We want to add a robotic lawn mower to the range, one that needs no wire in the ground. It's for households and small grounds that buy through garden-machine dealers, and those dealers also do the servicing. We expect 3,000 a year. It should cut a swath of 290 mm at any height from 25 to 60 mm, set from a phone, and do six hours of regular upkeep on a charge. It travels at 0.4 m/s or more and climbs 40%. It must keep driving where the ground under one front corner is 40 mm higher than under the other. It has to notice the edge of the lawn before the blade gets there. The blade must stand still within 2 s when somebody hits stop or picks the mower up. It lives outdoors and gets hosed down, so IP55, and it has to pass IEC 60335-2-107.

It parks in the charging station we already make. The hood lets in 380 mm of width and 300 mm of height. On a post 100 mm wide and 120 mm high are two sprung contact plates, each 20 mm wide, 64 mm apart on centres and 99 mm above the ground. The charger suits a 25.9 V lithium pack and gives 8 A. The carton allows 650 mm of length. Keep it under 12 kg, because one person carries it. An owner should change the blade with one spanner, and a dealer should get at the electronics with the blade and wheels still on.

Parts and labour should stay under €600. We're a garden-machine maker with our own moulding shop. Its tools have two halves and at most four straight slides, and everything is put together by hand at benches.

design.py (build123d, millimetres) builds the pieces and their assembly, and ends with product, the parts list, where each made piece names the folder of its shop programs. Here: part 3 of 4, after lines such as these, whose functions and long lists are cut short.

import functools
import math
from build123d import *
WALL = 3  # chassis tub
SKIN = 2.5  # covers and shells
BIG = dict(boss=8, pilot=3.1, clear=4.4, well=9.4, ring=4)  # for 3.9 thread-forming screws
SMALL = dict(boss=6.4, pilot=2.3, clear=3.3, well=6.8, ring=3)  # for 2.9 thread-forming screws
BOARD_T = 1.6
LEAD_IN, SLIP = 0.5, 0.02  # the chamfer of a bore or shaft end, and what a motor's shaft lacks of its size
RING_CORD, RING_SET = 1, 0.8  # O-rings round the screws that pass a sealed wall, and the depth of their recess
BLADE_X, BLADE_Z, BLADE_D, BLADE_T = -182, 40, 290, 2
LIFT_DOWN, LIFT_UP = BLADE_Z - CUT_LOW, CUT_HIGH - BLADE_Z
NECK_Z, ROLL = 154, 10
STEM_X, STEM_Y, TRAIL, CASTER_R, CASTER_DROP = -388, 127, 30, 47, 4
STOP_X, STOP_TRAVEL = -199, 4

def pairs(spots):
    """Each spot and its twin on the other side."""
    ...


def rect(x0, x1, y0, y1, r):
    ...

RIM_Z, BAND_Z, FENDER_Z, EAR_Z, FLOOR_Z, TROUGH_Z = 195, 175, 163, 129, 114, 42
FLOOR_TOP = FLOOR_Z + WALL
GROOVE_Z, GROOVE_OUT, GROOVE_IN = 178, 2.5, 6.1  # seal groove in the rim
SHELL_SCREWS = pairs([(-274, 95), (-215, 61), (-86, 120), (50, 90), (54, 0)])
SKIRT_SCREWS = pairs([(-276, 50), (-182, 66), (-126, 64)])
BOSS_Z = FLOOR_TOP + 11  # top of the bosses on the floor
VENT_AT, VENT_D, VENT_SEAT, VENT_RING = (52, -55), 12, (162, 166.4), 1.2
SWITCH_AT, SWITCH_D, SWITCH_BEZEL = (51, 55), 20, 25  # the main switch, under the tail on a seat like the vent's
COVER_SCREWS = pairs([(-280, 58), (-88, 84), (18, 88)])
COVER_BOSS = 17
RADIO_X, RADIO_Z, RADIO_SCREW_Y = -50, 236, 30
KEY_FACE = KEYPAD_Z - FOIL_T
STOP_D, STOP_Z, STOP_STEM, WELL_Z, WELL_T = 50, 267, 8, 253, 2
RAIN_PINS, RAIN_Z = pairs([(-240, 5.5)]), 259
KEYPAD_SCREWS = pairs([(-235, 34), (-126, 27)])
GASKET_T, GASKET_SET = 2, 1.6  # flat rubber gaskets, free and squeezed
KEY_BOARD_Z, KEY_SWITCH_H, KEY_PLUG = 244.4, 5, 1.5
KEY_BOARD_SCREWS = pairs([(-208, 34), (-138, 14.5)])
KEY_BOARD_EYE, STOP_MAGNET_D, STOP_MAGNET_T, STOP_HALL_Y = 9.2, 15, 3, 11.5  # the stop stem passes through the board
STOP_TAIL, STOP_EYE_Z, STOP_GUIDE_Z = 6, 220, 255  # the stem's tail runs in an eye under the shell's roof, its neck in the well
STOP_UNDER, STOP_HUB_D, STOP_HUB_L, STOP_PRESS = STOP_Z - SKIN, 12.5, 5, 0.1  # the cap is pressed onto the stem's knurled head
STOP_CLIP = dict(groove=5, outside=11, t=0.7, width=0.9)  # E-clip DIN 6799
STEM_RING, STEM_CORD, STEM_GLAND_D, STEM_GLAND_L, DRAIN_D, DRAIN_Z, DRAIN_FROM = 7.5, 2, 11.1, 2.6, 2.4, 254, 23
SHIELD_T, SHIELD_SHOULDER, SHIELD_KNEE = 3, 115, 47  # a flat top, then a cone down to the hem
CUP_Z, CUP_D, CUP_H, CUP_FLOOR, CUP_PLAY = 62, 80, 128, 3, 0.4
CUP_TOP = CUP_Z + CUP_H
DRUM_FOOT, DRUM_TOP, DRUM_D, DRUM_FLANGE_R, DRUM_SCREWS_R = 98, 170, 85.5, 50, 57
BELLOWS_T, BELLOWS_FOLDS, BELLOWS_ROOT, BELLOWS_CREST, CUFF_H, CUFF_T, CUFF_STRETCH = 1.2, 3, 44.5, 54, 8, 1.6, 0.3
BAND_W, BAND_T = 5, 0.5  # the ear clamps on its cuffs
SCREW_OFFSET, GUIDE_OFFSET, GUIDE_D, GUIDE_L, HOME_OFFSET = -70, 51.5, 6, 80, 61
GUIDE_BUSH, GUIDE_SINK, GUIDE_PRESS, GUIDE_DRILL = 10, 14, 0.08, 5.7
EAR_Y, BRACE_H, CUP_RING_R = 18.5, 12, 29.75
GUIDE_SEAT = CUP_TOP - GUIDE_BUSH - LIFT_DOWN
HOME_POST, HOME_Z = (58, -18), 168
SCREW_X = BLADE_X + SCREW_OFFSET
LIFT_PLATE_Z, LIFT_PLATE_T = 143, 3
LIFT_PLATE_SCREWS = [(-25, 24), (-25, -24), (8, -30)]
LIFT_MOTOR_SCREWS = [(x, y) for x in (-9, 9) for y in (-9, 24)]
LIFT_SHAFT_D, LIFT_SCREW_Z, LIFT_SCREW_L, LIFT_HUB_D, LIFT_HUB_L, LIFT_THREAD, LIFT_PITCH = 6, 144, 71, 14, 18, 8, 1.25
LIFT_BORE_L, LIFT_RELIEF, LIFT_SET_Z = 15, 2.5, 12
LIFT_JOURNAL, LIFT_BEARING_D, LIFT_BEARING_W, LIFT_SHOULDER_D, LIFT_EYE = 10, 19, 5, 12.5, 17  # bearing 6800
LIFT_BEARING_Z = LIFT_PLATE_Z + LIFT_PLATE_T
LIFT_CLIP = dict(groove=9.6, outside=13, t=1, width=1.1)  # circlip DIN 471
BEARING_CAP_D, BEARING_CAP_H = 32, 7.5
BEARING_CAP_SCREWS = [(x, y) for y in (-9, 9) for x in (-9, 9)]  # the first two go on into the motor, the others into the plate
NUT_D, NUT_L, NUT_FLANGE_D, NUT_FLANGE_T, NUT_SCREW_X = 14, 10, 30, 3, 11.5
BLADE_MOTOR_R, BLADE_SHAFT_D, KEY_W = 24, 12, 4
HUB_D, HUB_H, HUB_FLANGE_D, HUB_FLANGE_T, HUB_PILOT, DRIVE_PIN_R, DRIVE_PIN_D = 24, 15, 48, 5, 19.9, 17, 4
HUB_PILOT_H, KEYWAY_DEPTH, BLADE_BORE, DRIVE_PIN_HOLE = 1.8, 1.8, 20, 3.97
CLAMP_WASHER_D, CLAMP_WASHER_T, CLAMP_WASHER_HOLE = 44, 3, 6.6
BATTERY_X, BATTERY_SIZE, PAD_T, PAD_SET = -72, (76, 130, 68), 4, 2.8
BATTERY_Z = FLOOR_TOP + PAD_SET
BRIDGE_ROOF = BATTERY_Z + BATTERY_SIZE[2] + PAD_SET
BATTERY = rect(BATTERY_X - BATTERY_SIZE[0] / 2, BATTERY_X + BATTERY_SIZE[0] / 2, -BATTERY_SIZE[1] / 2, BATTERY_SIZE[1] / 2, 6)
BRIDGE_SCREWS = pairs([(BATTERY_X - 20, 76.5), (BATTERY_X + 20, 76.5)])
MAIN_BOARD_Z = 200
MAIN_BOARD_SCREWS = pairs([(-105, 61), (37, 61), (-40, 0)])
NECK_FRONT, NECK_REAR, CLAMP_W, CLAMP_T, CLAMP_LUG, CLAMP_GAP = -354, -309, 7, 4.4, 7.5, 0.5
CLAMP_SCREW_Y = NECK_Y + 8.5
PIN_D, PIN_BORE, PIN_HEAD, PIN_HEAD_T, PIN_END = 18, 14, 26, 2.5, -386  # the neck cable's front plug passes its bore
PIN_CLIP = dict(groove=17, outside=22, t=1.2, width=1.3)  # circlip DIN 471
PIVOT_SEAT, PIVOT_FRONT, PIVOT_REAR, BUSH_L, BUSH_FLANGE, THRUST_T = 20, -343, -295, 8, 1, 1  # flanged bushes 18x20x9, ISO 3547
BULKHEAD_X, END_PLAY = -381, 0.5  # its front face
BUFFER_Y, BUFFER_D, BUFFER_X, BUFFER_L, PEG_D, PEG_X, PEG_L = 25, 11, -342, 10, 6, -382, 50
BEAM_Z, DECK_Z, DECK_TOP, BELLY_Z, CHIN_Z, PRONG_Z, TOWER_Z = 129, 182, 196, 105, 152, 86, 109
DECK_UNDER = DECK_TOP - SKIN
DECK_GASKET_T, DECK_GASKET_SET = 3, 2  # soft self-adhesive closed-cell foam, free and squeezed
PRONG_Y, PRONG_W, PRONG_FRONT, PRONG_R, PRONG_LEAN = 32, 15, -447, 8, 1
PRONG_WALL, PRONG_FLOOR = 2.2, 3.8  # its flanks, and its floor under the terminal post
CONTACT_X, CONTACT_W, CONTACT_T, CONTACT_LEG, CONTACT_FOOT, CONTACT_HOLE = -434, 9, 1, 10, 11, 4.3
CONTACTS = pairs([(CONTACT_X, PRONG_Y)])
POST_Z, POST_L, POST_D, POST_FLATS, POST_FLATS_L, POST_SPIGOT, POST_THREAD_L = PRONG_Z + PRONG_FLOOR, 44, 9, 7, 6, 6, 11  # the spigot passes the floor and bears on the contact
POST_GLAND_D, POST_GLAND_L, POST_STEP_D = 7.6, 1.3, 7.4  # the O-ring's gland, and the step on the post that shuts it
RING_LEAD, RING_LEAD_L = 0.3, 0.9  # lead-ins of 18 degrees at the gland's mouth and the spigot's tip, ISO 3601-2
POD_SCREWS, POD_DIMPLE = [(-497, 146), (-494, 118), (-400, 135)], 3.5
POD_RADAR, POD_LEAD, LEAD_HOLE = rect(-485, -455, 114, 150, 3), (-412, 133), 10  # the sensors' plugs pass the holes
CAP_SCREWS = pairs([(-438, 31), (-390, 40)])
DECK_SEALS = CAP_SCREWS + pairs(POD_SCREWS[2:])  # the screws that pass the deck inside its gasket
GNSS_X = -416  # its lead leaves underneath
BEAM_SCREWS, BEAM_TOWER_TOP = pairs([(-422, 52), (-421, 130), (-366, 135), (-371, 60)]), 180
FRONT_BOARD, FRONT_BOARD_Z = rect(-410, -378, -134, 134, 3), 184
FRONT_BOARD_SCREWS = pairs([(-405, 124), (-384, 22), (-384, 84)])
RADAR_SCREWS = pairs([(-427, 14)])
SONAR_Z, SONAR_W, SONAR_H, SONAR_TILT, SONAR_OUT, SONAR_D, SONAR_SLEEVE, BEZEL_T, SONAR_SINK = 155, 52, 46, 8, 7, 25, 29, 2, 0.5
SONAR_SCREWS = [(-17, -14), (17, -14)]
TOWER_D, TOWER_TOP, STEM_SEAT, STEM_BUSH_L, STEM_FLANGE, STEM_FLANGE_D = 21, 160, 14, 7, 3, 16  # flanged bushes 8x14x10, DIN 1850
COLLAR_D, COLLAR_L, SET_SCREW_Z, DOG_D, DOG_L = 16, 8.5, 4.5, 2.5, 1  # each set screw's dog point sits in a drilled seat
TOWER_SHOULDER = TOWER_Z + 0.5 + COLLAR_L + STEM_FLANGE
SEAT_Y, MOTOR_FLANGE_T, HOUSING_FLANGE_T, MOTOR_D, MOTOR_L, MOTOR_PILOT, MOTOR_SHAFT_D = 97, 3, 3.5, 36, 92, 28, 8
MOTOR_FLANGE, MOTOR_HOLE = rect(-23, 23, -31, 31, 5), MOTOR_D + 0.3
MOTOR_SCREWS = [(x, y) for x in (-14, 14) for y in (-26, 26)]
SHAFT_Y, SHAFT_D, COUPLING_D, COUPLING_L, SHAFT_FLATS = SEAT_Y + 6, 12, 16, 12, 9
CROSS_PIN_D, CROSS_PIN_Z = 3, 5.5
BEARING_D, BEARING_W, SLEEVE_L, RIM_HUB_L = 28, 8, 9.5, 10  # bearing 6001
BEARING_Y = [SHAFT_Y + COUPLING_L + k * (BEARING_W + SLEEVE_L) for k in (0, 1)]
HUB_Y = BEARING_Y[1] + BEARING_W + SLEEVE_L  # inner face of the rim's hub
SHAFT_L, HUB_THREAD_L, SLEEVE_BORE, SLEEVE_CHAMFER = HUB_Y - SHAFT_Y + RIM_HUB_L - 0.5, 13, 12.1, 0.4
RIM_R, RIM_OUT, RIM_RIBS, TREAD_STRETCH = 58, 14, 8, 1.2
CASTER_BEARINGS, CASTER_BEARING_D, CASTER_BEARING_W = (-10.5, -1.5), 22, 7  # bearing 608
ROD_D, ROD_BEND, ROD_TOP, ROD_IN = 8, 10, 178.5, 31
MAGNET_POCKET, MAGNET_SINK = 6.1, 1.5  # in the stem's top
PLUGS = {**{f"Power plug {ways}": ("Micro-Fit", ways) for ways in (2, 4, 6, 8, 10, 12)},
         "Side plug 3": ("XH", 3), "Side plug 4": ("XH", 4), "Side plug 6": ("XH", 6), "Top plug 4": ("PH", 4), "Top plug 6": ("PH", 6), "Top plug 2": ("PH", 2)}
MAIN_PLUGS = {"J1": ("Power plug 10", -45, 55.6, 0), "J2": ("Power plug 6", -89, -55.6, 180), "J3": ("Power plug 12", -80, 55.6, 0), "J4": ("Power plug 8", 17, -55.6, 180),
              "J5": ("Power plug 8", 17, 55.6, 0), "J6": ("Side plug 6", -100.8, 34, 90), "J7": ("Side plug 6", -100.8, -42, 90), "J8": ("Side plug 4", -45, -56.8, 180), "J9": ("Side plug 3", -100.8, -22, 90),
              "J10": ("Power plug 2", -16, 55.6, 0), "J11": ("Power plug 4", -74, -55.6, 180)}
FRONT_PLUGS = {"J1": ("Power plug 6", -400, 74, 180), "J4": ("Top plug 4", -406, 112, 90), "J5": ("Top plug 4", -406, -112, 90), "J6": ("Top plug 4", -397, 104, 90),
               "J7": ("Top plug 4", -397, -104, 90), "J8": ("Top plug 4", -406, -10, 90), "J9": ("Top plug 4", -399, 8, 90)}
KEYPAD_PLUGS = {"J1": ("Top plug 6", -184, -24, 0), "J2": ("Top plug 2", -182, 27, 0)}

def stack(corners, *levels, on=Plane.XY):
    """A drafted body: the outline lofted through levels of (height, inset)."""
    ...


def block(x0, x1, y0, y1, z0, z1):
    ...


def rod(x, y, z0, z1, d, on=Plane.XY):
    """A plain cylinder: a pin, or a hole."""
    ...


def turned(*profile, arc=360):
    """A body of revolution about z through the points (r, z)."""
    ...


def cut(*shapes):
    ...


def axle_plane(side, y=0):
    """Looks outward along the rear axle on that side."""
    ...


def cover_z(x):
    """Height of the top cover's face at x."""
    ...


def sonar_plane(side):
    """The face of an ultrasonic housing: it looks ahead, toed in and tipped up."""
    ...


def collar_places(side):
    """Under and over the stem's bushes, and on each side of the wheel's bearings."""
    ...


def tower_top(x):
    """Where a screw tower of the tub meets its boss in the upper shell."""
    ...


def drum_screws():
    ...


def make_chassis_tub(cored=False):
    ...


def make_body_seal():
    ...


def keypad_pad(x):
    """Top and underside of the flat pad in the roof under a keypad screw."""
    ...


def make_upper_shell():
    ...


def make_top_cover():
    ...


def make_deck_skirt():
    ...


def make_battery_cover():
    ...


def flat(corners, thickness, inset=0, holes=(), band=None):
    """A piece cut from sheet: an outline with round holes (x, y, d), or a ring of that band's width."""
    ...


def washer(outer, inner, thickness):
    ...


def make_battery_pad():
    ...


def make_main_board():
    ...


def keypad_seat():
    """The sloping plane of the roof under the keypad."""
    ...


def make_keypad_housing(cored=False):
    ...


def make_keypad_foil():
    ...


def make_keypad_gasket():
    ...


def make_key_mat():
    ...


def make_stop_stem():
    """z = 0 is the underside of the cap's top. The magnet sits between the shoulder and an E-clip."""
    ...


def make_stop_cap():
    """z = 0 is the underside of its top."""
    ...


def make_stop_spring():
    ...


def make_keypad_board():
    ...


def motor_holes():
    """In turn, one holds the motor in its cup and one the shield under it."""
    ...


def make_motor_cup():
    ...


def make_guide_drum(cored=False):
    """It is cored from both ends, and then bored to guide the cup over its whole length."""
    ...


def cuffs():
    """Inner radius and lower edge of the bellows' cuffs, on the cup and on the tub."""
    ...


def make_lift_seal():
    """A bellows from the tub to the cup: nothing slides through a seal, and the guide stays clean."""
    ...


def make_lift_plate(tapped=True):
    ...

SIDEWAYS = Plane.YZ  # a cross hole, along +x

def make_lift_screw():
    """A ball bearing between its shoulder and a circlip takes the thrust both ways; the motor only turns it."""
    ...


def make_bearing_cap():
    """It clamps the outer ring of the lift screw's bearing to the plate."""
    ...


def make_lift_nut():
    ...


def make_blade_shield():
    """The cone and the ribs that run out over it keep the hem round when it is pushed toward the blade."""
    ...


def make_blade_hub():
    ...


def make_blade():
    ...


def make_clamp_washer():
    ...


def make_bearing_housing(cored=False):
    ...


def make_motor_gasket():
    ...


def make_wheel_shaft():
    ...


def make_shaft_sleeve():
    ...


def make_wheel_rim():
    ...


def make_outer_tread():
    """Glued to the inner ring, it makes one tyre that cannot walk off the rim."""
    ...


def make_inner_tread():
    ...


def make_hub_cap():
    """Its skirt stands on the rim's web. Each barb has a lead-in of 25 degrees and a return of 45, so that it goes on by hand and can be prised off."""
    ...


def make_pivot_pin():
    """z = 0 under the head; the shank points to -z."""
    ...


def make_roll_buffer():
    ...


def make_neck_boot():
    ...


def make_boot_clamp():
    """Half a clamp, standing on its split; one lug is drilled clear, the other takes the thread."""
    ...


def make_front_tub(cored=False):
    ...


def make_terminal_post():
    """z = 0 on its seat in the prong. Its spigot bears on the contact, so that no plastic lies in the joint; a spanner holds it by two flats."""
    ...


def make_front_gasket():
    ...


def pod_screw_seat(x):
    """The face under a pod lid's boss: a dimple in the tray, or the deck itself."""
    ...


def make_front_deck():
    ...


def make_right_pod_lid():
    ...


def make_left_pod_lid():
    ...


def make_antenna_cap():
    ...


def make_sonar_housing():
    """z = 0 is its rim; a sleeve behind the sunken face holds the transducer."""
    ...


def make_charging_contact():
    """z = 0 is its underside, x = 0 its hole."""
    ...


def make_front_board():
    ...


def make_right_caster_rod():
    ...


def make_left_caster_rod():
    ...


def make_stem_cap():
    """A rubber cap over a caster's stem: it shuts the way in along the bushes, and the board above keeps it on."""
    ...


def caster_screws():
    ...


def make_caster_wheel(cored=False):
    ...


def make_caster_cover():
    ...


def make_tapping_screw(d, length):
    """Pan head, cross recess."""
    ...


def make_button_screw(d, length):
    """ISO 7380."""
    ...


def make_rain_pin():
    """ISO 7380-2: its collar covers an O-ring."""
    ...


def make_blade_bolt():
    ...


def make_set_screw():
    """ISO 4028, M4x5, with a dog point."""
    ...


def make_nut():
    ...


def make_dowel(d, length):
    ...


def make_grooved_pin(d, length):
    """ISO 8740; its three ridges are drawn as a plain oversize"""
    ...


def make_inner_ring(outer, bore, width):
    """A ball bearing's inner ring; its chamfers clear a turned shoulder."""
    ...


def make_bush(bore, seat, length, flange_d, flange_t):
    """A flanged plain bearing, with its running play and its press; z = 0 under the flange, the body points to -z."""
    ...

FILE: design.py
def make_clip(clip, gap):
    """An E-clip or a circlip; it opens toward -y."""
    with BuildPart() as ring:
        add(washer(clip["outside"], clip["groove"], clip["t"]))
        cut(block(-gap / 2, gap / 2, -clip["outside"], 0, 0, clip["t"]))
    return ring.part


def make_ear_clamp(cuff):
    """A stepless clamp, pinched shut on a cuff of the bellows."""
    r = cuff[0] + CUFF_T - 0.2
    with BuildPart() as clamp:
        add([washer(2 * (r + BAND_T), 2 * r, BAND_W), block(r + 0.2, r + 3, -3.5, 3.5, 0, BAND_W)])
        cut(block(r + BAND_T, r + 3 - BAND_T, -3, 3, 0, BAND_W))
    return clamp.part


def make_collar():
    """A DIN 705 collar and the shim that bears on an inner ring or a bush, at z = 0, are drawn as one"""
    with BuildPart() as collar:
        add(turned((ROD_D / 2, 0), (5.8, 0), (5.8, 0.5), (COLLAR_D / 2, 0.5), (COLLAR_D / 2, COLLAR_L), (ROD_D / 2, COLLAR_L)))
        cut(rod(0, SET_SCREW_Z, 0, COLLAR_D, 4, SIDEWAYS))
    return collar.part


def make_gearmotor():
    """z = 0 under its flange; gearbox, motor and Hall cap lie behind it."""
    with BuildPart() as motor:
        add([flat(MOTOR_FLANGE, MOTOR_FLANGE_T, holes=[(x, y, BIG["clear"]) for x, y in MOTOR_SCREWS]), rod(0, 0, 0, MOTOR_FLANGE_T + 2, MOTOR_PILOT), rod(0, 0, -40, 0, MOTOR_D), rod(0, 0, -82, -40, MOTOR_D - 1), rod(0, 0, -MOTOR_L, -82, MOTOR_D - 4)])
        cut(rod(0, 0, -12, 6, MOTOR_SHAFT_D + 0.1))
    return motor.part


def make_gearmotor_output():
    """Its shaft is sold with a cross hole; the wheel shaft stops on its collar with the holes in line."""
    r, collar, end = (MOTOR_SHAFT_D - SLIP) / 2, SHAFT_Y - SEAT_Y, 16
    with BuildPart() as shaft:
        add(turned((0, -11.9), (r, -11.9), (r, collar - 0.8), (r + 1.5, collar - 0.8), (r + 1.5, collar), (r, collar), (r, end - LEAD_IN), (r - LEAD_IN, end), (0, end)))
        cut(rod(0, collar + CROSS_PIN_Z, -MOTOR_SHAFT_D, MOTOR_SHAFT_D, CROSS_PIN_D, SIDEWAYS))
    return shaft.part


def flatted_shaft(d, z0, z1, flat_from):
    """A gearmotor's output, with a flat 1 deep toward +x."""
    with BuildPart() as shaft:
        add(rod(0, 0, z0, z1, d - SLIP))
        chamfer(shaft.edges().sort_by(Axis.Z)[-1], LEAD_IN)
        cut(block(d / 2 - 1, d, -d, d, flat_from, z1))
    return shaft.part


def make_blade_motor():
    """z = 0 is its mounting face."""
    with BuildPart() as motor:
        add([rod(0, 0, 0, 8, 66), rod(0, 0, 8, 58, 63), rod(0, 0, 58, 66, 56), rod(0, 0, -2.5, 0, 25)])
        cut(turned((0, -3), (7.6, -3), (7.6, 8), (16.2, 8), (16.2, 52), (4.05, 52), (4.05, 60), (0, 60)), *(rod(x, y, 0, 8, 5) for x, y in motor_holes()))
    return motor.part


def make_blade_rotor():
    shoulder = BLADE_Z + BLADE_T + HUB_H - CUP_Z - CUP_FLOOR
    end, r = shoulder - HUB_H, (BLADE_SHAFT_D - SLIP) / 2
    with BuildPart() as rotor:
        add(turned((0, end), (r - LEAD_IN, end), (r, end + LEAD_IN), (r, shoulder), (7.5, shoulder), (7.5, 8.1), (16, 8.1), (16, 51.9), (4, 51.9), (4, 59), (0, 59)))
        add(block(3.5, BLADE_SHAFT_D / 2 + 1.5, -KEY_W / 2, KEY_W / 2, end + 2, shoulder - 2))  # its parallel key, DIN 6885
        cut(rod(0, 0, end, end + 18, 6))
    return rotor.part


def make_lift_motor():
    """z = 0 is its mounting face; a worm gearbox with the motor lying along y."""
    with BuildPart() as motor:
        add([block(-16, 16, -15, 31, -22, 0), rod(0, -12.5, -66, -31, 24, Plane.XZ)])
        cut(rod(0, 0, -15, 0, LIFT_SHAFT_D + 0.1), *(rod(x, y, -7, 0, 3) for x, y in LIFT_MOTOR_SCREWS))
    return motor.part


def make_battery():
    with BuildPart() as pack:
        add(stack(BATTERY, (0, 0), (BATTERY_SIZE[2], 0)))
    return pack.part


def make_vent():
    with BuildPart() as vent:
        add([rod(0, 0, -4, -VENT_RING, VENT_D + 5), turned((3, -2), (VENT_D / 2, -2), (VENT_D / 2, 4.5), (VENT_D / 2 + 0.4, 4.5), (VENT_D / 2 - 0.6, 7), (3, 7))])
    return vent.part


def make_main_switch():
    """A round rocker under a sealed cap; z = 0 is the seat's outer face."""
    r, inside = SWITCH_D / 2, VENT_SEAT[1] - VENT_SEAT[0]
    with BuildPart() as switch:
        add(turned((0, -7), (r - 3, -7), (r - 0.5, -4), (SWITCH_BEZEL / 2, -3.5), (SWITCH_BEZEL / 2, -VENT_RING), (r, -VENT_RING), (r, inside + 0.1), (r + 0.6, inside + 0.1), (r - 0.5, inside + 4), (r - 0.5, 15), (0, 15)))
        add([block(-2.4, 2.4, y - 0.4, y + 0.4, 14, 22) for y in (-3.5, 3.5)])
    return switch.part


def make_cable_bush():
    """It is slit, to go round the cable; z = 0 under its lip."""
    r = PIN_BORE / 2
    with BuildPart() as bush:
        add(turned((3.5, -8), (r - 0.4, -8), (r + 0.15, -6), (r + 0.15, 0), (r + 1.5, 0), (r + 1.5, 2), (4.5, 2), (3.5, 1)))
        cut(block(0, PIN_BORE, -0.1, 0.1, -8, 2))
    return bush.part


def make_grommet():
    """It is slit, to go round a 2.5 lead in the deck; z = 0 under its upper lip."""
    r, lip = LEAD_HOLE / 2 + 0.1, LEAD_HOLE / 2 + 1.2
    with BuildPart() as grommet:
        add(turned((1.25, 1.2), (lip, 1.2), (lip, 0), (r, 0), (r, -SKIN), (lip - 0.5, -SKIN), (r - 0.5, -SKIN - 1.5), (1.25, -SKIN - 1.5)))
        cut(block(0, LEAD_HOLE, -0.1, 0.1, -2 * SKIN, 2))
    return grommet.part


def make_home_sensor():
    with BuildPart() as sensor:
        add([flat(rect(-4, 4, -4, 5, 1), 2, holes=[(0, 0, 3.2)]), block(-4, 4, 4, 10, 0, 7)])
    return sensor.part


def make_radio():
    with BuildPart() as radio:
        add([flat(rect(-24, 24, -35, 35, 3), BOARD_T, holes=[(0, s * RADIO_SCREW_Y, 3.2) for s in (1, -1)]), block(-22, 22, -24, 24, -8, 0)])
    return radio.part


def make_front_radar():
    with BuildPart() as radar:
        add([flat(rect(-441, -422, -20, 20, 2), BOARD_T, holes=[(x, y, 3.2) for x, y in RADAR_SCREWS]), block(-441, -433, -20, 20, -24, 0)])
    return radar.part


def make_plug(family, ways):
    """A keyed header with its plug in; the origin lies on the board, amid its pins."""
    with BuildPart() as plug:
        if family == "Micro-Fit":
            w = 0.75 * ways
            add([block(-w - 1.8, w + 1.8, -2, 10.4, 0, 7.4), block(-w - 0.4, w + 0.4, 10.4, 18.5, 0.3, 7.1), block(-1.7, 1.7, 7, 17, 7.1, 9.5)])
        elif family == "XH":
            w = 1.25 * (ways - 1)
            add([block(-w - 2.45, w + 2.45, -2.3, 9.2, 0, 6.1), block(-w - 1.6, w + 1.6, 9.2, 11, 0.9, 5.2)])
        else:
            add([block(-ways - 0.95, ways + 0.95, -2.25, 2.25, 0, 6), block(-ways - 0.2, ways + 0.2, -1.7, 1.7, 6, 8)])
    return plug.part


# ---- Where the copies stand
def at(x, y, z, turn=0):
    return Location((x, y, z), (0, 0, turn))


UNDER = Location((0, 0, 0), (180, 0, 0))  # turns a screw or bush head down
RADIAL = SIDEWAYS.location
SIDES = {"left": -1, "right": 1}
CUP = at(BLADE_X, 0, CUP_Z)


def axle(side, y):
    return axle_plane(side, y).location


def neck(x, y=0, way=1):
    return Plane((x, y, NECK_Z), x_dir=(0, 1, 0), z_dir=(way, 0, 0)).location


def stem(side, z):
    return at(STEM_X, side * STEM_Y, z)


def caster(side, z=0):
    return Plane((STEM_X + TRAIL, side * (STEM_Y + z), CASTER_R), x_dir=(1, 0, 0), z_dir=(0, side, 0)).location


def bezel(side):
    return sonar_plane(side).location * at(0, 0, -SONAR_SINK)


def screw_seals(spots, top, size):
    ring = Torus((size["ring"] + RING_CORD) / 2, RING_CORD / 2)
    return [at(x, y, top(x) - RING_SET / 2) * ring for x, y in spots]


def clamp_places():
    return [Location((x, 0, NECK_Z), (turn, 0, 0)) for x in (NECK_FRONT + CLAMP_W / 2, NECK_REAR - CLAMP_W / 2) for turn in (0, 180)]


BOARD_PLUGS = {"Main board": (MAIN_PLUGS, MAIN_BOARD_Z + BOARD_T, 1), "Front board": (FRONT_PLUGS, FRONT_BOARD_Z, -1), "Keypad board": (KEYPAD_PLUGS, KEY_BOARD_Z, -1)}


def plug_place(board, ref):
    plugs, z, up = BOARD_PLUGS[board]
    _, x, y, turn = plugs[ref]
    return at(x, y, z, turn) * Location((0, 0, 0), (0, 90 - 90 * up, 0))


def plugs_of(kind):
    return [(board, ref) for board, (plugs, _, _) in BOARD_PLUGS.items() for ref, plug in plugs.items() if plug[0] == kind]


def plug_copies(board):
    return [f"{kind}-{k + 1}" for kind in PLUGS for k, (on, _) in enumerate(plugs_of(kind)) if on == board]


def plugs(kind):
    shape = make_plug(*PLUGS[kind])
    return [plug_place(*spot) * shape for spot in plugs_of(kind)]

@functools.cache
def fastenings():
    """For each kind of screw, its places by the job that it does."""
    down = lambda spots, z, x0=0: [at(x0 + x, y, z(x) if callable(z) else z) for x, y in spots]
    up = lambda spots, z, x0=0: [p * UNDER for p in down(spots, z, x0)]
    return {
        "Screw 3.9x16": {"shell": up(SHELL_SCREWS, lambda x: tower_top(x) - WALL),
                         **{f"{name} drive": [axle(s, SEAT_Y + MOTOR_FLANGE_T + HOUSING_FLANGE_T) * at(x, y, 0) for x, y in MOTOR_SCREWS] for name, s in SIDES.items()}},
        "Screw 3.9x13": {"skirt": up(SKIRT_SCREWS, FLOOR_Z - SKIN), "cover": up(COVER_SCREWS, lambda x: cover_z(x) - COVER_BOSS - SKIN), "drum": down(drum_screws(), BOSS_Z + WALL, BLADE_X),
                         "battery": down(BRIDGE_SCREWS, BOSS_Z + WALL), "lift plate": down(LIFT_PLATE_SCREWS, LIFT_PLATE_Z + LIFT_PLATE_T, SCREW_X), "keypad": up(KEYPAD_SCREWS, lambda x: keypad_pad(x)[1])},
        "Screw 2.9x16": {"clamps": [p * at(0, CLAMP_SCREW_Y, CLAMP_GAP + CLAMP_LUG) for p in clamp_places()]},
        "Screw 2.9x13": {"beam": up(BEAM_SCREWS, BEAM_TOWER_TOP - SKIN), "pods": up(pairs(POD_SCREWS), lambda x: pod_screw_seat(x) - SKIN),
                         **{f"{name} caster": [caster(s, -SKIN) * at(x, y, 0) * UNDER for x, y in caster_screws()] for name, s in SIDES.items()}},
        "Screw 2.9x9.5": {"main board": down(MAIN_BOARD_SCREWS, MAIN_BOARD_Z + BOARD_T), "keypad board": up(KEY_BOARD_SCREWS, KEY_BOARD_Z), "radio": up(pairs([(RADIO_X, RADIO_SCREW_Y)]), RADIO_Z - BOARD_T),
                          "nut": down([(s * NUT_SCREW_X, 0) for s in (1, -1)], CUP_TOP + NUT_FLANGE_T, SCREW_X), "home": down([HOME_POST], HOME_Z + 2, BLADE_X), "cap": up(CAP_SCREWS, DECK_UNDER),
                          "front board": up(FRONT_BOARD_SCREWS, FRONT_BOARD_Z), "radar": up(RADAR_SCREWS, FRONT_BOARD_Z)},
        "Screw 2.2x16": {f"{name} sonar": [bezel(s) * at(x, y, 0) for x, y in SONAR_SCREWS] for name, s in SIDES.items()},
        "Screw M3x8": {"lift motor": down(LIFT_MOTOR_SCREWS[1::2], LIFT_BEARING_Z, SCREW_X)},
        "Screw M3x10": {"bearing cap": down(BEARING_CAP_SCREWS[2:], LIFT_BEARING_Z + BEARING_CAP_H, SCREW_X)},
        "Screw M3x16": {"bearing cap": down(BEARING_CAP_SCREWS[:2], LIFT_BEARING_Z + BEARING_CAP_H, SCREW_X)},
        "Rain pin": {"rain": down(RAIN_PINS, RAIN_Z)},
        "Screw M4x10": {"contacts": up(CONTACTS, PRONG_Z - CONTACT_T - 0.5), "leads": down(CONTACTS, POST_Z + POST_L + 0.8)},
        "Screw M5x10": {"blade motor": up(motor_holes()[::2], CUP_Z, BLADE_X)},
        "Screw M5x12": {"shield": up(motor_holes()[1::2], CUP_Z - SHIELD_T, BLADE_X)},
        "Screw M6x12": {f"{name} wheel": [axle(s, HUB_Y + RIM_HUB_L + 1.6)] for name, s in SIDES.items()},
        "Set screw": {"lift screw": [at(SCREW_X + LIFT_HUB_D / 2, 0, LIFT_SCREW_Z + LIFT_SET_Z) * RADIAL],
                      **{f"{name} collar {k + 1}": [p * at(ROD_D / 2 + 4, 0, SET_SCREW_Z) * RADIAL] for name, s in SIDES.items() for k, p in enumerate(collar_places(s))}}}


def screws(kind, shape):
    return [place * shape for places in fastenings()[kind].values() for place in places]


def job(*names):
    """The copies of the screws that do these jobs."""
    return [f"{kind}-{k + 1}" for kind, jobs in fastenings().items() for k, name in enumerate(n for n, places in jobs.items() for _ in places) if name in names]


def copies(piece, *numbers):
    return [f"{piece}-{n}" for n in numbers]


def put(what, *moves):
    """A step of the assembly; the moves lead from its place outward."""
    step = {"put": [what] if isinstance(what, str) else what}
    if len(moves) == 1:
        return {**step, "from": list(Vector(moves[0]).normalized()), "travel": Vector(moves[0]).length}
    return {**step, "path": [list(m) for m in moves]} if moves else step


def up(mm):
    return 0, 0, mm


def lead(d, *points):
    """A cable through (body, point, direction)."""
    return {"d": d, "finish": "black rubber", "through": [[body, list(point), list(Vector(way).normalized())] for body, point, way in points]}


def into(body, board, ref):
    """A cable's end in its plug."""
    family = PLUGS[BOARD_PLUGS[board][0][ref][0]][0]
    mouth, way = {"Micro-Fit": ((0, 18.5, 3.7), (0, -1, 0)), "XH": ((0, 11, 3), (0, -1, 0)), "PH": ((0, 0, 8), (0, 0, -1))}[family]
    place = plug_place(board, ref)
    point = (place * Location(mouth)).position
    return body, tuple(point), tuple((place * Location(Vector(mouth) + way)).position - point)


if __name__ == "__main__":
    L_R = (-1, 1)  # the first copy of each pair is on the left
    gearmotor, output, housing, gasket = make_gearmotor(), make_gearmotor_output(), make_bearing_housing(), make_motor_gasket()
    shaft, sleeve, rim, hub_cap = make_wheel_shaft(), make_shaft_sleeve(), make_wheel_rim(), make_hub_cap()
    inner_tread, outer_tread = make_inner_tread(), make_outer_tread()
    outer_6001, inner_6001 = washer(BEARING_D, 17.2, BEARING_W), make_inner_ring(17.1, SHAFT_D, BEARING_W)
    outer_608, inner_608 = washer(CASTER_BEARING_D, 12.6, CASTER_BEARING_W), make_inner_ring(12.5, ROD_D, CASTER_BEARING_W)
    pivot_bush, stem_bush = make_bush(PIN_D, PIVOT_SEAT, BUSH_L, PIN_HEAD, BUSH_FLANGE), make_bush(ROD_D, STEM_SEAT, STEM_BUSH_L, STEM_FLANGE_D, STEM_FLANGE)
    pad, clamp, collar = make_battery_pad(), make_boot_clamp(), make_collar()
    caster_wheel, caster_cover, sonar_housing, contact = make_caster_wheel(), make_caster_cover(), make_sonar_housing(), make_charging_contact()
    magnet = make_dowel(6, 3)
    hub_z = BLADE_Z + BLADE_T
    assembly = Compound(children=[
        Location() * make_chassis_tub(),  # Chassis tub-1
        at(0, 0, GROOVE_Z) * make_body_seal(),  # Body seal-1
        Location() * make_upper_shell(),  # Upper shell-1
        Location() * make_top_cover(),  # Top cover-1
        *screw_seals(SHELL_SCREWS, tower_top, BIG) + screw_seals(COVER_SCREWS, lambda x: cover_z(x) - COVER_BOSS, BIG),  # Body screw seal
        Location() * make_deck_skirt(),  # Deck skirt-1
        at(*VENT_AT, VENT_SEAT[0]) * make_vent(),  # Vent-1
        at(*VENT_AT, VENT_SEAT[0] - VENT_RING / 2) * Torus(VENT_D / 2 + 0.75, 0.75),  # Vent seal-1
        at(*SWITCH_AT, VENT_SEAT[0]) * make_main_switch(),  # Main switch-1
        at(*SWITCH_AT, VENT_SEAT[0] - VENT_RING / 2) * Torus(SWITCH_D / 2 + 0.75, 0.75),  # Switch seal-1
        *[at(0, 0, z) * pad for z in (FLOOR_TOP, BRIDGE_ROOF - PAD_T)],  # Battery pad
        at(0, 0, BATTERY_Z) * make_battery(),  # Battery-1
        Location() * make_battery_cover(),  # Battery cover-1
        at(0, 0, MAIN_BOARD_Z) * make_main_board(),  # Main board-1
        at(RADIO_X, 0, RADIO_Z - BOARD_T) * make_radio(),  # Radio-1
        keypad_seat() * make_keypad_gasket(),  # Keypad gasket-1
        Location() * make_keypad_housing(),  # Keypad housing-1
        at(0, 0, KEY_FACE) * make_keypad_foil(),  # Keypad foil-1
        Location() * make_key_mat(),  # Key mat-1
        at(0, 0, KEY_BOARD_Z) * make_keypad_board(),  # Keypad board-1
        at(STOP_X, 0, STOP_UNDER) * make_stop_cap(),  # Stop cap-1
        at(STOP_X, 0, STOP_UNDER) * make_stop_stem(),  # Stop stem-1
        at(STOP_X, 0, WELL_Z) * make_stop_spring(),  # Stop spring-1
        at(STOP_X, 0, KEY_BOARD_Z - STOP_MAGNET_T) * washer(STOP_MAGNET_D, STOP_TAIL + 0.1, STOP_MAGNET_T),  # Stop magnet-1
        at(STOP_X, 0, KEY_BOARD_Z - STOP_MAGNET_T - STOP_CLIP["t"]) * make_clip(STOP_CLIP, 4.2),  # E-clip-1
        at(STOP_X, 0, KEY_BOARD_Z + BOARD_T + STEM_GLAND_L / 2) * Torus((STEM_RING + STEM_CORD) / 2, STEM_CORD / 2),  # Stem seal-1
        *screw_seals(RAIN_PINS, lambda x: RAIN_Z, SMALL),  # Rain seal
        *[at(x, y, RAIN_Z - SKIN - 0.6) * flat(rect(-3, 8, -2.8, 2.8, 2), 0.6, holes=[(0, 0, 3.2)]) for x, y in RAIN_PINS],  # Rain lug
        *[at(x, y, RAIN_Z - SKIN - 0.6) * UNDER * make_nut() for x, y in RAIN_PINS],  # Nut M3
        at(BLADE_X, 0, 0) * make_lift_seal(),  # Lift seal-1
        at(BLADE_X, 0, cuffs()[0][1] + 1.2) * make_ear_clamp(cuffs()[0]),  # Cup clamp-1
        at(BLADE_X, 0, cuffs()[1][1] + 1) * make_ear_clamp(cuffs()[1]),  # Tub clamp-1
        at(BLADE_X, 0, 0) * make_guide_drum(),  # Guide drum-1
        at(BLADE_X + GUIDE_OFFSET, 0, GUIDE_SEAT - GUIDE_SINK) * make_dowel(GUIDE_D, GUIDE_L),  # Guide rod-1
        at(BLADE_X + HOME_POST[0], HOME_POST[1], HOME_Z) * make_home_sensor(),  # Home sensor-1
        at(SCREW_X, 0, LIFT_PLATE_Z) * make_lift_plate(),  # Lift plate-1
        at(SCREW_X, 0, LIFT_PLATE_Z) * make_lift_motor(),  # Lift motor-1
        at(SCREW_X, 0, LIFT_PLATE_Z) * flatted_shaft(LIFT_SHAFT_D, -14.9, 15.5, 6),  # Lift motor output-1
        at(SCREW_X, 0, LIFT_SCREW_Z) * make_lift_screw(),  # Lift screw-1
        at(SCREW_X, 0, LIFT_BEARING_Z) * washer(LIFT_BEARING_D, 13, LIFT_BEARING_W),  # Lift bearing-1
        at(SCREW_X, 0, LIFT_BEARING_Z) * make_inner_ring(12.9, LIFT_JOURNAL, LIFT_BEARING_W),  # Lift bearing inner-1
        at(SCREW_X, 0, LIFT_BEARING_Z - LIFT_CLIP["t"]) * make_clip(LIFT_CLIP, 1.5),  # Lift circlip-1
        at(SCREW_X, 0, LIFT_BEARING_Z) * make_bearing_cap(),  # Bearing cap-1
        at(SCREW_X, 0, CUP_TOP) * make_lift_nut(),  # Lift nut-1
        CUP * make_motor_cup(),  # Motor cup-1
        CUP * at(0, 0, CUP_FLOOR - 0.6) * Torus(CUP_RING_R, 0.75),  # Motor seal-1
        at(BLADE_X, 0, 0) * make_blade_shield(),  # Blade shield-1
        CUP * at(0, 0, CUP_FLOOR) * make_blade_motor(),  # Blade motor-1
        CUP * at(0, 0, CUP_FLOOR) * make_blade_rotor(),  # Blade rotor-1
        at(BLADE_X, 0, hub_z) * make_blade_hub(),  # Blade hub-1
        *[at(BLADE_X, s * DRIVE_PIN_R, hub_z - HUB_PILOT_H) * make_dowel(DRIVE_PIN_D, 6) for s in L_R],  # Drive pin
        at(BLADE_X, 0, BLADE_Z) * make_blade(),  # Blade-1
        at(BLADE_X, 0, BLADE_Z - CLAMP_WASHER_T) * make_clamp_washer(),  # Clamp washer-1
        at(BLADE_X, 0, BLADE_Z - CLAMP_WASHER_T - 0.7) * washer(11, 6.4, 0.7),  # Toothed washer-1
        at(BLADE_X, 0, BLADE_Z - CLAMP_WASHER_T - 0.7) * UNDER * make_blade_bolt(),  # Blade bolt-1
        *[axle(s, SEAT_Y - GASKET_T) * gasket for s in L_R],  # Motor gasket
        *[axle(s, SEAT_Y) * gearmotor for s in L_R],  # Wheel gearmotor
        *[axle(s, SEAT_Y) * output for s in L_R],  # Wheel gearmotor output
        *[axle(s, SEAT_Y + MOTOR_FLANGE_T) * housing for s in L_R],  # Bearing housing
        *[axle(s, y) * outer_6001 for s in L_R for y in BEARING_Y],  # Wheel bearing
        *[axle(s, y) * inner_6001 for s in L_R for y in BEARING_Y],  # Wheel bearing inner
        *[axle(s, y + BEARING_W) * sleeve for s in L_R for y in BEARING_Y],  # Shaft sleeve
        *[axle(s, BEARING_Y[1] + BEARING_W + 1) * washer(BEARING_D + 0.2, COUPLING_D, 5) for s in L_R],  # Shaft seal
        *[axle(s, SHAFT_Y) * shaft for s in L_R],  # Wheel shaft
        *[axle(s, SHAFT_Y + CROSS_PIN_Z) * at(-COUPLING_D / 2, 0, 0) * RADIAL * make_grooved_pin(CROSS_PIN_D, COUPLING_D) for s in L_R],  # Cross pin
        *[axle(s, HUB_Y) * rim for s in L_R],  # Wheel rim
        *[axle(s, HUB_Y) * inner_tread for s in L_R],  # Inner tread
        *[axle(s, HUB_Y) * outer_tread for s in L_R],  # Outer tread
        *[axle(s, HUB_Y + RIM_HUB_L) * washer(18, 6.4, 1.6) for s in L_R],  # Hub washer
        *[axle(s, HUB_Y) * at(0, 0, 0, 180 / RIM_RIBS) * hub_cap for s in L_R],  # Hub cap
        *[place * pivot_bush for place in (neck(PIVOT_FRONT, 0, -1), neck(PIVOT_REAR))],  # Pivot bush
        neck(PIVOT_REAR + BUSH_FLANGE) * make_pivot_pin(),  # Pivot pin-1
        neck(PIVOT_FRONT - BUSH_FLANGE, 0, -1) * washer(PIN_D + 7, PIN_D + 0.1, THRUST_T),  # Thrust washer-1
        *[place * make_cable_bush() for place in (neck(PIN_END, 0, -1), neck(PIVOT_REAR + BUSH_FLANGE + PIN_HEAD_T))],  # Cable bush
        neck(BULKHEAD_X - END_PLAY - 0.05 - PIN_CLIP["t"]) * make_clip(PIN_CLIP, 2.5),  # Pivot circlip-1
        *[neck(PEG_X, s * BUFFER_Y) * make_grooved_pin(PEG_D, PEG_L) for s in L_R],  # Stop peg
        *[neck(BUFFER_X, s * BUFFER_Y) * make_roll_buffer() for s in L_R],  # Roll buffer
        Location() * make_neck_boot(),  # Neck boot-1
        *[place * clamp for place in clamp_places()],  # Boot clamp
        Location() * make_front_tub(),  # Front tub-1
        at(0, 0, DECK_UNDER - DECK_GASKET_T) * make_front_gasket(),  # Front gasket-1
        *screw_seals(BEAM_SCREWS, lambda x: BEAM_TOWER_TOP, SMALL) + screw_seals(DECK_SEALS, lambda x: DECK_TOP, SMALL),  # Front screw seal
        Location() * make_front_deck(),  # Front deck-1
        *[at(x, y, DECK_TOP) * make_grommet() for x, y in pairs([POD_LEAD])],  # Grommet
        Location() * make_left_pod_lid(),  # Left pod lid-1
        Location() * make_right_pod_lid(),  # Right pod lid-1
        Location() * make_antenna_cap(),  # Antenna cap-1
        at(GNSS_X, 0, DECK_TOP) * flat(rect(-14, 14, -14, 14, 2), 7),  # GNSS receiver-1
        *[at(0, y, DECK_Z + SKIN) * flat(POD_RADAR, 9) for y in (-POD_RADAR[0][1] - POD_RADAR[1][1], 0)],  # Grass radar
        at(0, 0, FRONT_BOARD_Z) * make_front_radar(),  # Front radar-1
        at(0, 0, FRONT_BOARD_Z) * make_front_board(),  # Front board-1
        *[sonar_plane(s).location * sonar_housing for s in L_R],  # Sonar housing
        *[bezel(s) * at(0, 0, -9.5) * make_dowel(SONAR_D, 10) for s in L_R],  # Sonar
        *[at(CONTACT_X, s * PRONG_Y, PRONG_Z - CONTACT_T) * contact for s in L_R],  # Charging contact
        *[at(x, y, PRONG_Z - CONTACT_T - 0.5) * washer(9, 4.3, 0.5) for x, y in CONTACTS],  # Spring washer
        *[at(x, y, POST_Z - RING_LEAD_L - POST_GLAND_L / 2) * Torus((POST_SPIGOT + RING_CORD) / 2, RING_CORD / 2) for x, y in CONTACTS],  # Contact seal
        *[at(CONTACT_X, s * PRONG_Y, POST_Z) * make_terminal_post() for s in L_R],  # Terminal post
        *[at(x, y, POST_Z + POST_L) * flat(rect(-4, 10, -3.5, 3.5, 3), 0.8, holes=[(0, 0, 4.3)]) for x, y in CONTACTS],  # Ring lug
        *[place * stem_bush for s in L_R for place in (stem(s, TOWER_SHOULDER) * UNDER, stem(s, TOWER_TOP))],  # Stem bush
        stem(-1, 0) * make_left_caster_rod(),  # Left caster rod-1
        stem(1, 0) * make_right_caster_rod(),  # Right caster rod-1
        *[place * collar for s in L_R for place in collar_places(s)],  # Collar
        *[place * magnet for place in (stem(-1, ROD_TOP - MAGNET_SINK), stem(1, ROD_TOP - MAGNET_SINK), at(BLADE_X + HOME_OFFSET, 0, CUP_TOP - 1.5))],  # Magnet
        *[stem(s, 0) * make_stem_cap() for s in L_R],  # Stem cap
        *[caster(s) * caster_wheel for s in L_R],  # Caster wheel
        *[caster(s) * caster_cover for s in L_R],  # Caster cover
        *[caster(s, z) * outer_608 for s in L_R for z in CASTER_BEARINGS],  # Caster bearing
        *[caster(s, z) * inner_608 for s in L_R for z in CASTER_BEARINGS],  # Caster bearing inner
        *plugs("Power plug 2"),  # Power plug 2
        *plugs("Power plug 4"),  # Power plug 4
        *plugs("Power plug 6"),  # Power plug 6
        *plugs("Power plug 8"),  # Power plug 8
        *plugs("Power plug 10"),  # Power plug 10
        *plugs("Power plug 12"),  # Power plug 12
        *plugs("Side plug 3"),  # Side plug 3
        *plugs("Side plug 4"),  # Side plug 4
        *plugs("Side plug 6"),  # Side plug 6
        *plugs("Top plug 2"),  # Top plug 2
        *plugs("Top plug 4"),  # Top plug 4
        *plugs("Top plug 6"),  # Top plug 6
        *screws("Screw 3.9x16", make_tapping_screw(3.9, 16)),  # Screw 3.9x16
        *screws("Screw 3.9x13", make_tapping_screw(3.9, 13)),  # Screw 3.9x13
        *screws("Screw 2.9x16", make_tapping_screw(2.9, 16)),  # Screw 2.9x16
        *screws("Screw 2.9x13", make_tapping_screw(2.9, 13)),  # Screw 2.9x13
        *screws("Screw 2.9x9.5", make_tapping_screw(2.9, 9.5)),  # Screw 2.9x9.5
        *screws("Screw 2.2x16", make_tapping_screw(2.2, 16)),  # Screw 2.2x16
        *screws("Screw M3x8", make_button_screw(3, 8)),  # Screw M3x8
        *screws("Screw M3x10", make_button_screw(3, 10)),  # Screw M3x10
        *screws("Screw M3x16", make_button_screw(3, 16)),  # Screw M3x16
        *screws("Rain pin", make_rain_pin()),  # Rain pin
        *screws("Screw M4x10", make_button_screw(4, 10)),  # Screw M4x10
        *screws("Screw M5x10", make_button_screw(5, 10)),  # Screw M5x10
        *screws("Screw M5x12", make_button_screw(5, 12)),  # Screw M5x12
        *screws("Screw M6x12", make_button_screw(6, 12)),  # Screw M6x12
        *screws("Set screw", make_set_screw()),  # Set screw
    ])

    MATT, GLOSS, RUBBER, STEEL = "#2c2c2e plastic", "#111113 plastic", "black rubber", "stainless steel"

    def made(material, finish, *names):
        return {name: {"folder": name.lower().replace(" ", "_"), "material": material, "finish": finish} for name in names}

    def tapped(d, pitch, a, b, male=False):
        return {"male": male, "d": d, "pitch": pitch, "from": list(a), "to": list(b)}

    def bought(name, grams, finish, material, **more):
        return {"bought": name, "grams": grams, "finish": finish, "material": material, **more}

    rotor_end = hub_z - CUP_Z - CUP_FLOOR
    WHEEL_MOTOR = "brushless gear motor 36 mm, 24 V 25 W, 71:1, 55 rpm, Hall sensors, sealed output"
    BLADE_MOTOR = "brushless motor 63 mm, 24 V 120 W, 2400 rpm, Hall sensors, sealed bearings"
    LIFT_MOTOR = "worm gear motor 370, 24 V 5 W, 100 rpm, with encoder"
    pieces = {
        **made("PP-GF30", MATT, "Chassis tub", "Battery cover", "Blade shield"),
        **made("PP", MATT, "Deck skirt"),
        **made("PC-ABS", GLOSS, "Upper shell"),
        **made("ASA", GLOSS, "Top cover", "Keypad housing", "Caster wheel", "Caster cover"),
        **made("PA6-GF30", GLOSS, "Boot clamp"),
        **made("ASA", MATT, "Front tub", "Front deck", "Left pod lid", "Right pod lid", "Antenna cap", "Sonar housing", "Hub cap"),
        **made("ASA", "#e0262c plastic", "Stop cap"),
        **made("PA6-GF30", MATT, "Wheel rim", "Bearing housing"),
        **made("PBT-GF30", MATT, "Motor cup"),
        **made("acetal (POM)", "white plastic", "Guide drum"),
        **made("rubber EPDM", RUBBER, "Motor gasket", "Lift seal", "Neck boot", "Roll buffer", "Stem cap", "Inner tread", "Outer tread"),
        **made("silicone", "#55565a plastic", "Key mat"),
        **made("foam", "dark grey foam", "Battery pad", "Body seal", "Keypad gasket", "Front gasket"),
        **made("PET", "#1c1c1e plastic", "Keypad foil"),
        **made("stainless steel 304", STEEL, "Left caster rod", "Right caster rod", "Charging contact", "Clamp washer", "Stop spring", "Lift plate"),
        **made("stainless steel 303", STEEL, "Wheel shaft", "Shaft sleeve", "Pivot pin", "Lift screw", "Stop stem"),
        **made("stainless steel 420", STEEL, "Blade"),
        **made("aluminium 6061-T6", "aluminium", "Blade hub", "Bearing cap"),
        **made("brass C360", "brass", "Lift nut", "Terminal post"),
        **made("FR4", "green plastic", "Main board", "Front board", "Keypad board"),
        "Wheel gearmotor": bought(WHEEL_MOTOR, 510, "zinc steel", "steel"),
        "Wheel gearmotor output": bought(WHEEL_MOTOR, 10, "steel", "steel"),
        "Blade motor": bought(BLADE_MOTOR, 720, "black paint", "steel", threads=[tapped(5, 0.8, (x, y, 0), (x, y, 8)) for x, y in motor_holes()]),
        "Blade rotor": bought(BLADE_MOTOR, 300, "steel", "steel", threads=[tapped(6, 1, (0, 0, rotor_end), (0, 0, rotor_end + 18))]),
        "Lift motor": bought(LIFT_MOTOR, 160, "zinc steel", "steel", threads=[tapped(3, 0.5, (x, y, 0), (x, y, -7)) for x, y in LIFT_MOTOR_SCREWS]),
        "Lift motor output": bought(LIFT_MOTOR, 5, "steel", "steel"),
        "Battery": bought("lithium-ion battery pack 7S4P 18650, 25.9 V 10 Ah, with protection board, thermistor and fuse", 1500, "#2457a6 plastic", "PVC"),
        "Radio": bought("LTE and Bluetooth radio module with antennas, 5 V 1 W", 35, "tin", "FR4"),
        "GNSS receiver": bought("potted GNSS receiver with patch antenna and adhesive pad, 5 V 0.15 W", 14, "beige plastic", "ceramic"),
        "Grass radar": bought("potted 60 GHz grass radar sensor with adhesive pad, 5 V 0.3 W", 18, "black plastic", "PC"),
        "Front radar": bought("24 GHz obstacle radar sensor, 5 V 0.4 W", 14, "black plastic", "PC"),
        "Sonar": bought("sealed ultrasonic sensor 25 mm, 40 kHz, 5 V 0.05 W", 10, "#3a3a3c plastic", "aluminium"),
        "Home sensor": bought("Hall switch sensor with lug, 3 mT, 5 V", 2, "black plastic", "PA6"),
        "Vent": bought("snap-in membrane vent 12 mm, IP67", 2, "black plastic", "PA6"),
        "Main switch": bought("sealed snap-in rocker switch 20 mm, 30 V 6 A, IP67", 8, "black plastic", "PA6"),
        "Cup clamp": bought("stainless stepless ear clamp 82x5", 5, STEEL, STEEL), "Tub clamp": bought("stainless stepless ear clamp 94x5", 6, STEEL, STEEL),
        "Lift bearing": bought("ball bearing 6800-2RS", 4, "steel", "steel"), "Lift bearing inner": bought("ball bearing 6800-2RS", 1.5, "steel", "steel"),
        "Wheel bearing": bought("ball bearing 6001-2RS", 16, "steel", "steel"), "Wheel bearing inner": bought("ball bearing 6001-2RS", 6, "steel", "steel"),
        "Caster bearing": bought("stainless ball bearing 608-2RS", 9, "steel", "steel"), "Caster bearing inner": bought("stainless ball bearing 608-2RS", 3, "steel", "steel"),
        "Pivot bush": bought("polymer flanged plain bearing 18x20x9, ISO 3547", 1, "dark grey plastic", "PA6"),
        "Stem bush": bought("polymer flanged plain bearing 8x14x10, DIN 1850", 1.4, "dark grey plastic", "PA6"),
        "Body screw seal": {"bought": "ORING 4x1"}, "Front screw seal": {"bought": "ORING 3x1"},
        "Shaft seal": bought("radial shaft seal 16x28x5", 4, RUBBER, "rubber NBR"),
        "Stem seal": {"bought": "ORING 7.5x2"}, "Rain seal": {"bought": "ORING 3x1"}, "Vent seal": {"bought": "ORING 12x1.5"}, "Motor seal": {"bought": "ORING 58x1.5"}, "Contact seal": {"bought": "ORING 6x1"},
        "Switch seal": {"bought": "ORING 20x1.5"},
        "Cable bush": bought("slit rubber cable grommet 14x7", 1.2, RUBBER, "rubber EPDM"), "Grommet": bought("slit rubber cable grommet 10x2.5", 0.5, RUBBER, "rubber EPDM"),
        "Magnet": {"bought": "MAGNET 6x3"},
        "Stop magnet": bought("neodymium ring magnet 15x6x3, N35", 3.3, "nickel", "steel"),
        "Guide rod": {"bought": "ISO2338 6x80", "finish": STEEL}, "Drive pin": {"bought": "ISO2338 4x6", "finish": STEEL},
        "Stop peg": bought("stainless grooved pin ISO 8740 6x50", 11, STEEL, STEEL), "Cross pin": bought("stainless grooved pin ISO 8740 3x16", 1, STEEL, STEEL),
        "Collar": bought("stainless shaft collar DIN 705 8x16x8 with shim", 9, STEEL, STEEL, threads=[tapped(4, 0.7, (ROD_D / 2, 0, SET_SCREW_Z), (COLLAR_D / 2, 0, SET_SCREW_Z))]),
        "Ring lug": bought("crimp ring terminal M4", 0.5, "tin", "copper"), "Rain lug": bought("crimp ring terminal M3", 0.3, "tin", "copper"),
        "Rain pin": bought("stainless collar button screw ISO 7380-2 M3x8", 0.6, STEEL, STEEL, threads=[tapped(3, 0.5, (0, 0, 0), (0, 0, -8), True)]),
        "Spring washer": {"bought": "DIN137 M4", "finish": STEEL},
        "E-clip": {"bought": "DIN6799 5", "finish": STEEL},
        "Pivot circlip": bought("stainless circlip DIN 471 18x1.2", 1.2, STEEL, STEEL, flexible=True), "Lift circlip": bought("circlip DIN 471 10x1", 0.4, "blackened steel", "steel", flexible=True),
        "Thrust washer": bought("stainless shim washer DIN 988 18x25x1", 2, STEEL, STEEL),
        "Hub washer": bought("stainless washer ISO 7093 M6", 3, STEEL, STEEL),
        "Toothed washer": bought("stainless toothed lock washer DIN 6798 M6", 0.4, STEEL, STEEL),
        "Blade bolt": {"bought": "ISO4017 M6x20", "finish": STEEL}, "Nut M3": {"bought": "ISO4032 M3", "finish": STEEL},
        "Set screw": bought("stainless dog point set screw ISO 4028 M4x5", 0.3, STEEL, STEEL, threads=[tapped(4, 0.7, (0, 0, 0), (0, 0, -4), True)]),
        # Screws, set screws and the blade bolt are stainless; those in metal threads have a locking patch, which is not drawn
        **{kind: {"bought": ("ISO7380 " if "M" in kind else "TAPPING ") + kind.split()[1], "finish": STEEL} for kind in fastenings() if kind.startswith("Screw")},
        **{kind: bought(f"keyed connector {family}, {ways} ways, header and plug", 0.4 * ways, "black plastic" if family == "Micro-Fit" else "white plastic", "PA6") for kind, (family, ways) in PLUGS.items()},
    }
    pieces["Wheel shaft"]["threads"] = [tapped(6, 1, (0, 0, SHAFT_L), (0, 0, SHAFT_L - HUB_THREAD_L))]
    pieces["Lift screw"]["threads"] = [tapped(LIFT_THREAD, LIFT_PITCH, (0, 0, LIFT_SCREW_L), (0, 0, LIFT_HUB_L + LIFT_RELIEF), True), tapped(4, 0.7, (LIFT_HUB_D / 2, 0, LIFT_SET_Z), (LIFT_SHAFT_D / 2, 0, LIFT_SET_Z))]
    pieces["Lift plate"]["threads"] = [tapped(3, 0.5, (x, y, LIFT_PLATE_T), (x, y, 0)) for x, y in BEARING_CAP_SCREWS[2:]]
    pieces["Terminal post"]["threads"] = [tapped(4, 0.7, (0, 0, end), (0, 0, end + way * POST_THREAD_L)) for end, way in ((-PRONG_FLOOR, 1), (POST_L, -1))]
    pieces["Lift nut"]["threads"] = [tapped(LIFT_THREAD, LIFT_PITCH, (0, 0, NUT_FLANGE_T), (0, 0, -NUT_L))]

    body_rings, front_rings = (copies(piece, *range(1, len(spots) + 1)) for piece, spots in (("Body screw seal", SHELL_SCREWS + COVER_SCREWS), ("Front screw seal", BEAM_SCREWS + DECK_SEALS)))

    bodies = {
        "chassis": ["Chassis tub-1"],
        "stop button": ["Stop cap-1", "Stop stem-1", "Stop magnet-1", "E-clip-1"],
        "lift screw": ["Lift screw-1", "Lift motor output-1", "Lift bearing inner-1", "Lift circlip-1", *job("lift screw")],
        "carriage": ["Motor cup-1", "Blade shield-1", "Blade motor-1", "Motor seal-1", "Lift nut-1", "Magnet-3", "Cup clamp-1", *job("nut", "blade motor", "shield")],
        "blade": ["Blade rotor-1", "Blade hub-1", "Blade-1", "Clamp washer-1", "Toothed washer-1", "Blade bolt-1", *copies("Drive pin", 1, 2)],
        "front module": [*(f"{name}-1" for name in ("Front tub", "Front gasket", "Front deck", "Left pod lid", "Right pod lid", "Antenna cap", "GNSS receiver", "Front radar", "Front board", "Pivot pin", "Pivot circlip", "Thrust washer")),
                         *(c for name in ("Grass radar", "Sonar housing", "Sonar", "Charging contact", "Terminal post", "Ring lug", "Stop peg", "Roll buffer", "Boot clamp", "Cable bush",
                                         "Grommet", "Spring washer", "Contact seal", "Stem cap") for c in copies(name, 1, 2)),
                         *copies("Stem bush", 1, 2, 3, 4), *front_rings, *plug_copies("Front board"), *job("clamps")[:2], *job("beam", "pods", "cap", "front board", "radar", "left sonar", "right sonar", "contacts", "leads")]}
    joints = [
        {"name": "lift", "type": "slide", "on": "chassis", "moves": "carriage", "at": [BLADE_X, 0, DRUM_FOOT], "axis": [0, 0, 1], "range": [-LIFT_DOWN, LIFT_UP], "flexes": "Lift seal-1"},
        {"name": "lift screw", "type": "hinge", "on": "chassis", "moves": "lift screw", "at": [SCREW_X, 0, LIFT_PLATE_Z], "axis": [0, 0, 1]},
        {"name": "blade", "type": "hinge", "on": "carriage", "moves": "blade", "at": [BLADE_X, 0, CUP_Z + 30], "axis": [0, 0, -1]},
        {"name": "front pivot", "type": "hinge", "on": "chassis", "moves": "front module", "at": [(PIVOT_FRONT + PIVOT_REAR) / 2, 0, NECK_Z], "axis": [1, 0, 0], "range": [-ROLL, ROLL], "holds_by": "load", "lifted": True, "flexes": "Neck boot-1"},
        {"name": "stop", "type": "slide", "on": "chassis", "moves": "stop button", "at": [STOP_X, 0, WELL_Z], "axis": [0, 0, 1], "range": [-STOP_TRAVEL, 0]}]
    joins = [["Vent-1", "Chassis tub-1", "snap"], ["Main switch-1", "Chassis tub-1", "snap"], *([c, "Chassis tub-1", "press"] for c in copies("Pivot bush", 1, 2)), ["Guide rod-1", "Guide drum-1", "press"], ["Magnet-3", "Motor cup-1", "glue"],
             *(["Neck boot-1", c, "clamp"] for c in copies("Boot clamp", 1, 2, 3, 4)), *(["Lift seal-1", c, "press"] for c in ("Motor cup-1", "Chassis tub-1")), *(["Lift seal-1", c, "clamp"] for c in ("Cup clamp-1", "Tub clamp-1")),
             ["Stop cap-1", "Stop stem-1", "press"], ["Keypad gasket-1", "Upper shell-1", "glue"], ["Front gasket-1", "Front deck-1", "glue"],
             ["Keypad foil-1", "Keypad housing-1", "glue"], ["Key mat-1", "Keypad housing-1", "press"], ["GNSS receiver-1", "Front deck-1", "glue"],
             *([c, "Blade hub-1", "press"] for c in copies("Drive pin", 1, 2)), *([c, "Front tub-1", "press"] for c in copies("Stem bush", 1, 2, 3, 4) + copies("Stop peg", 1, 2)),
             *([c, f"{board}-1", "solder"] for board in BOARD_PLUGS for c in plug_copies(board))]
    drive_steps, caster_steps, caster_wheel_steps, sensor_steps, wheel_steps = [], [], [], [], []
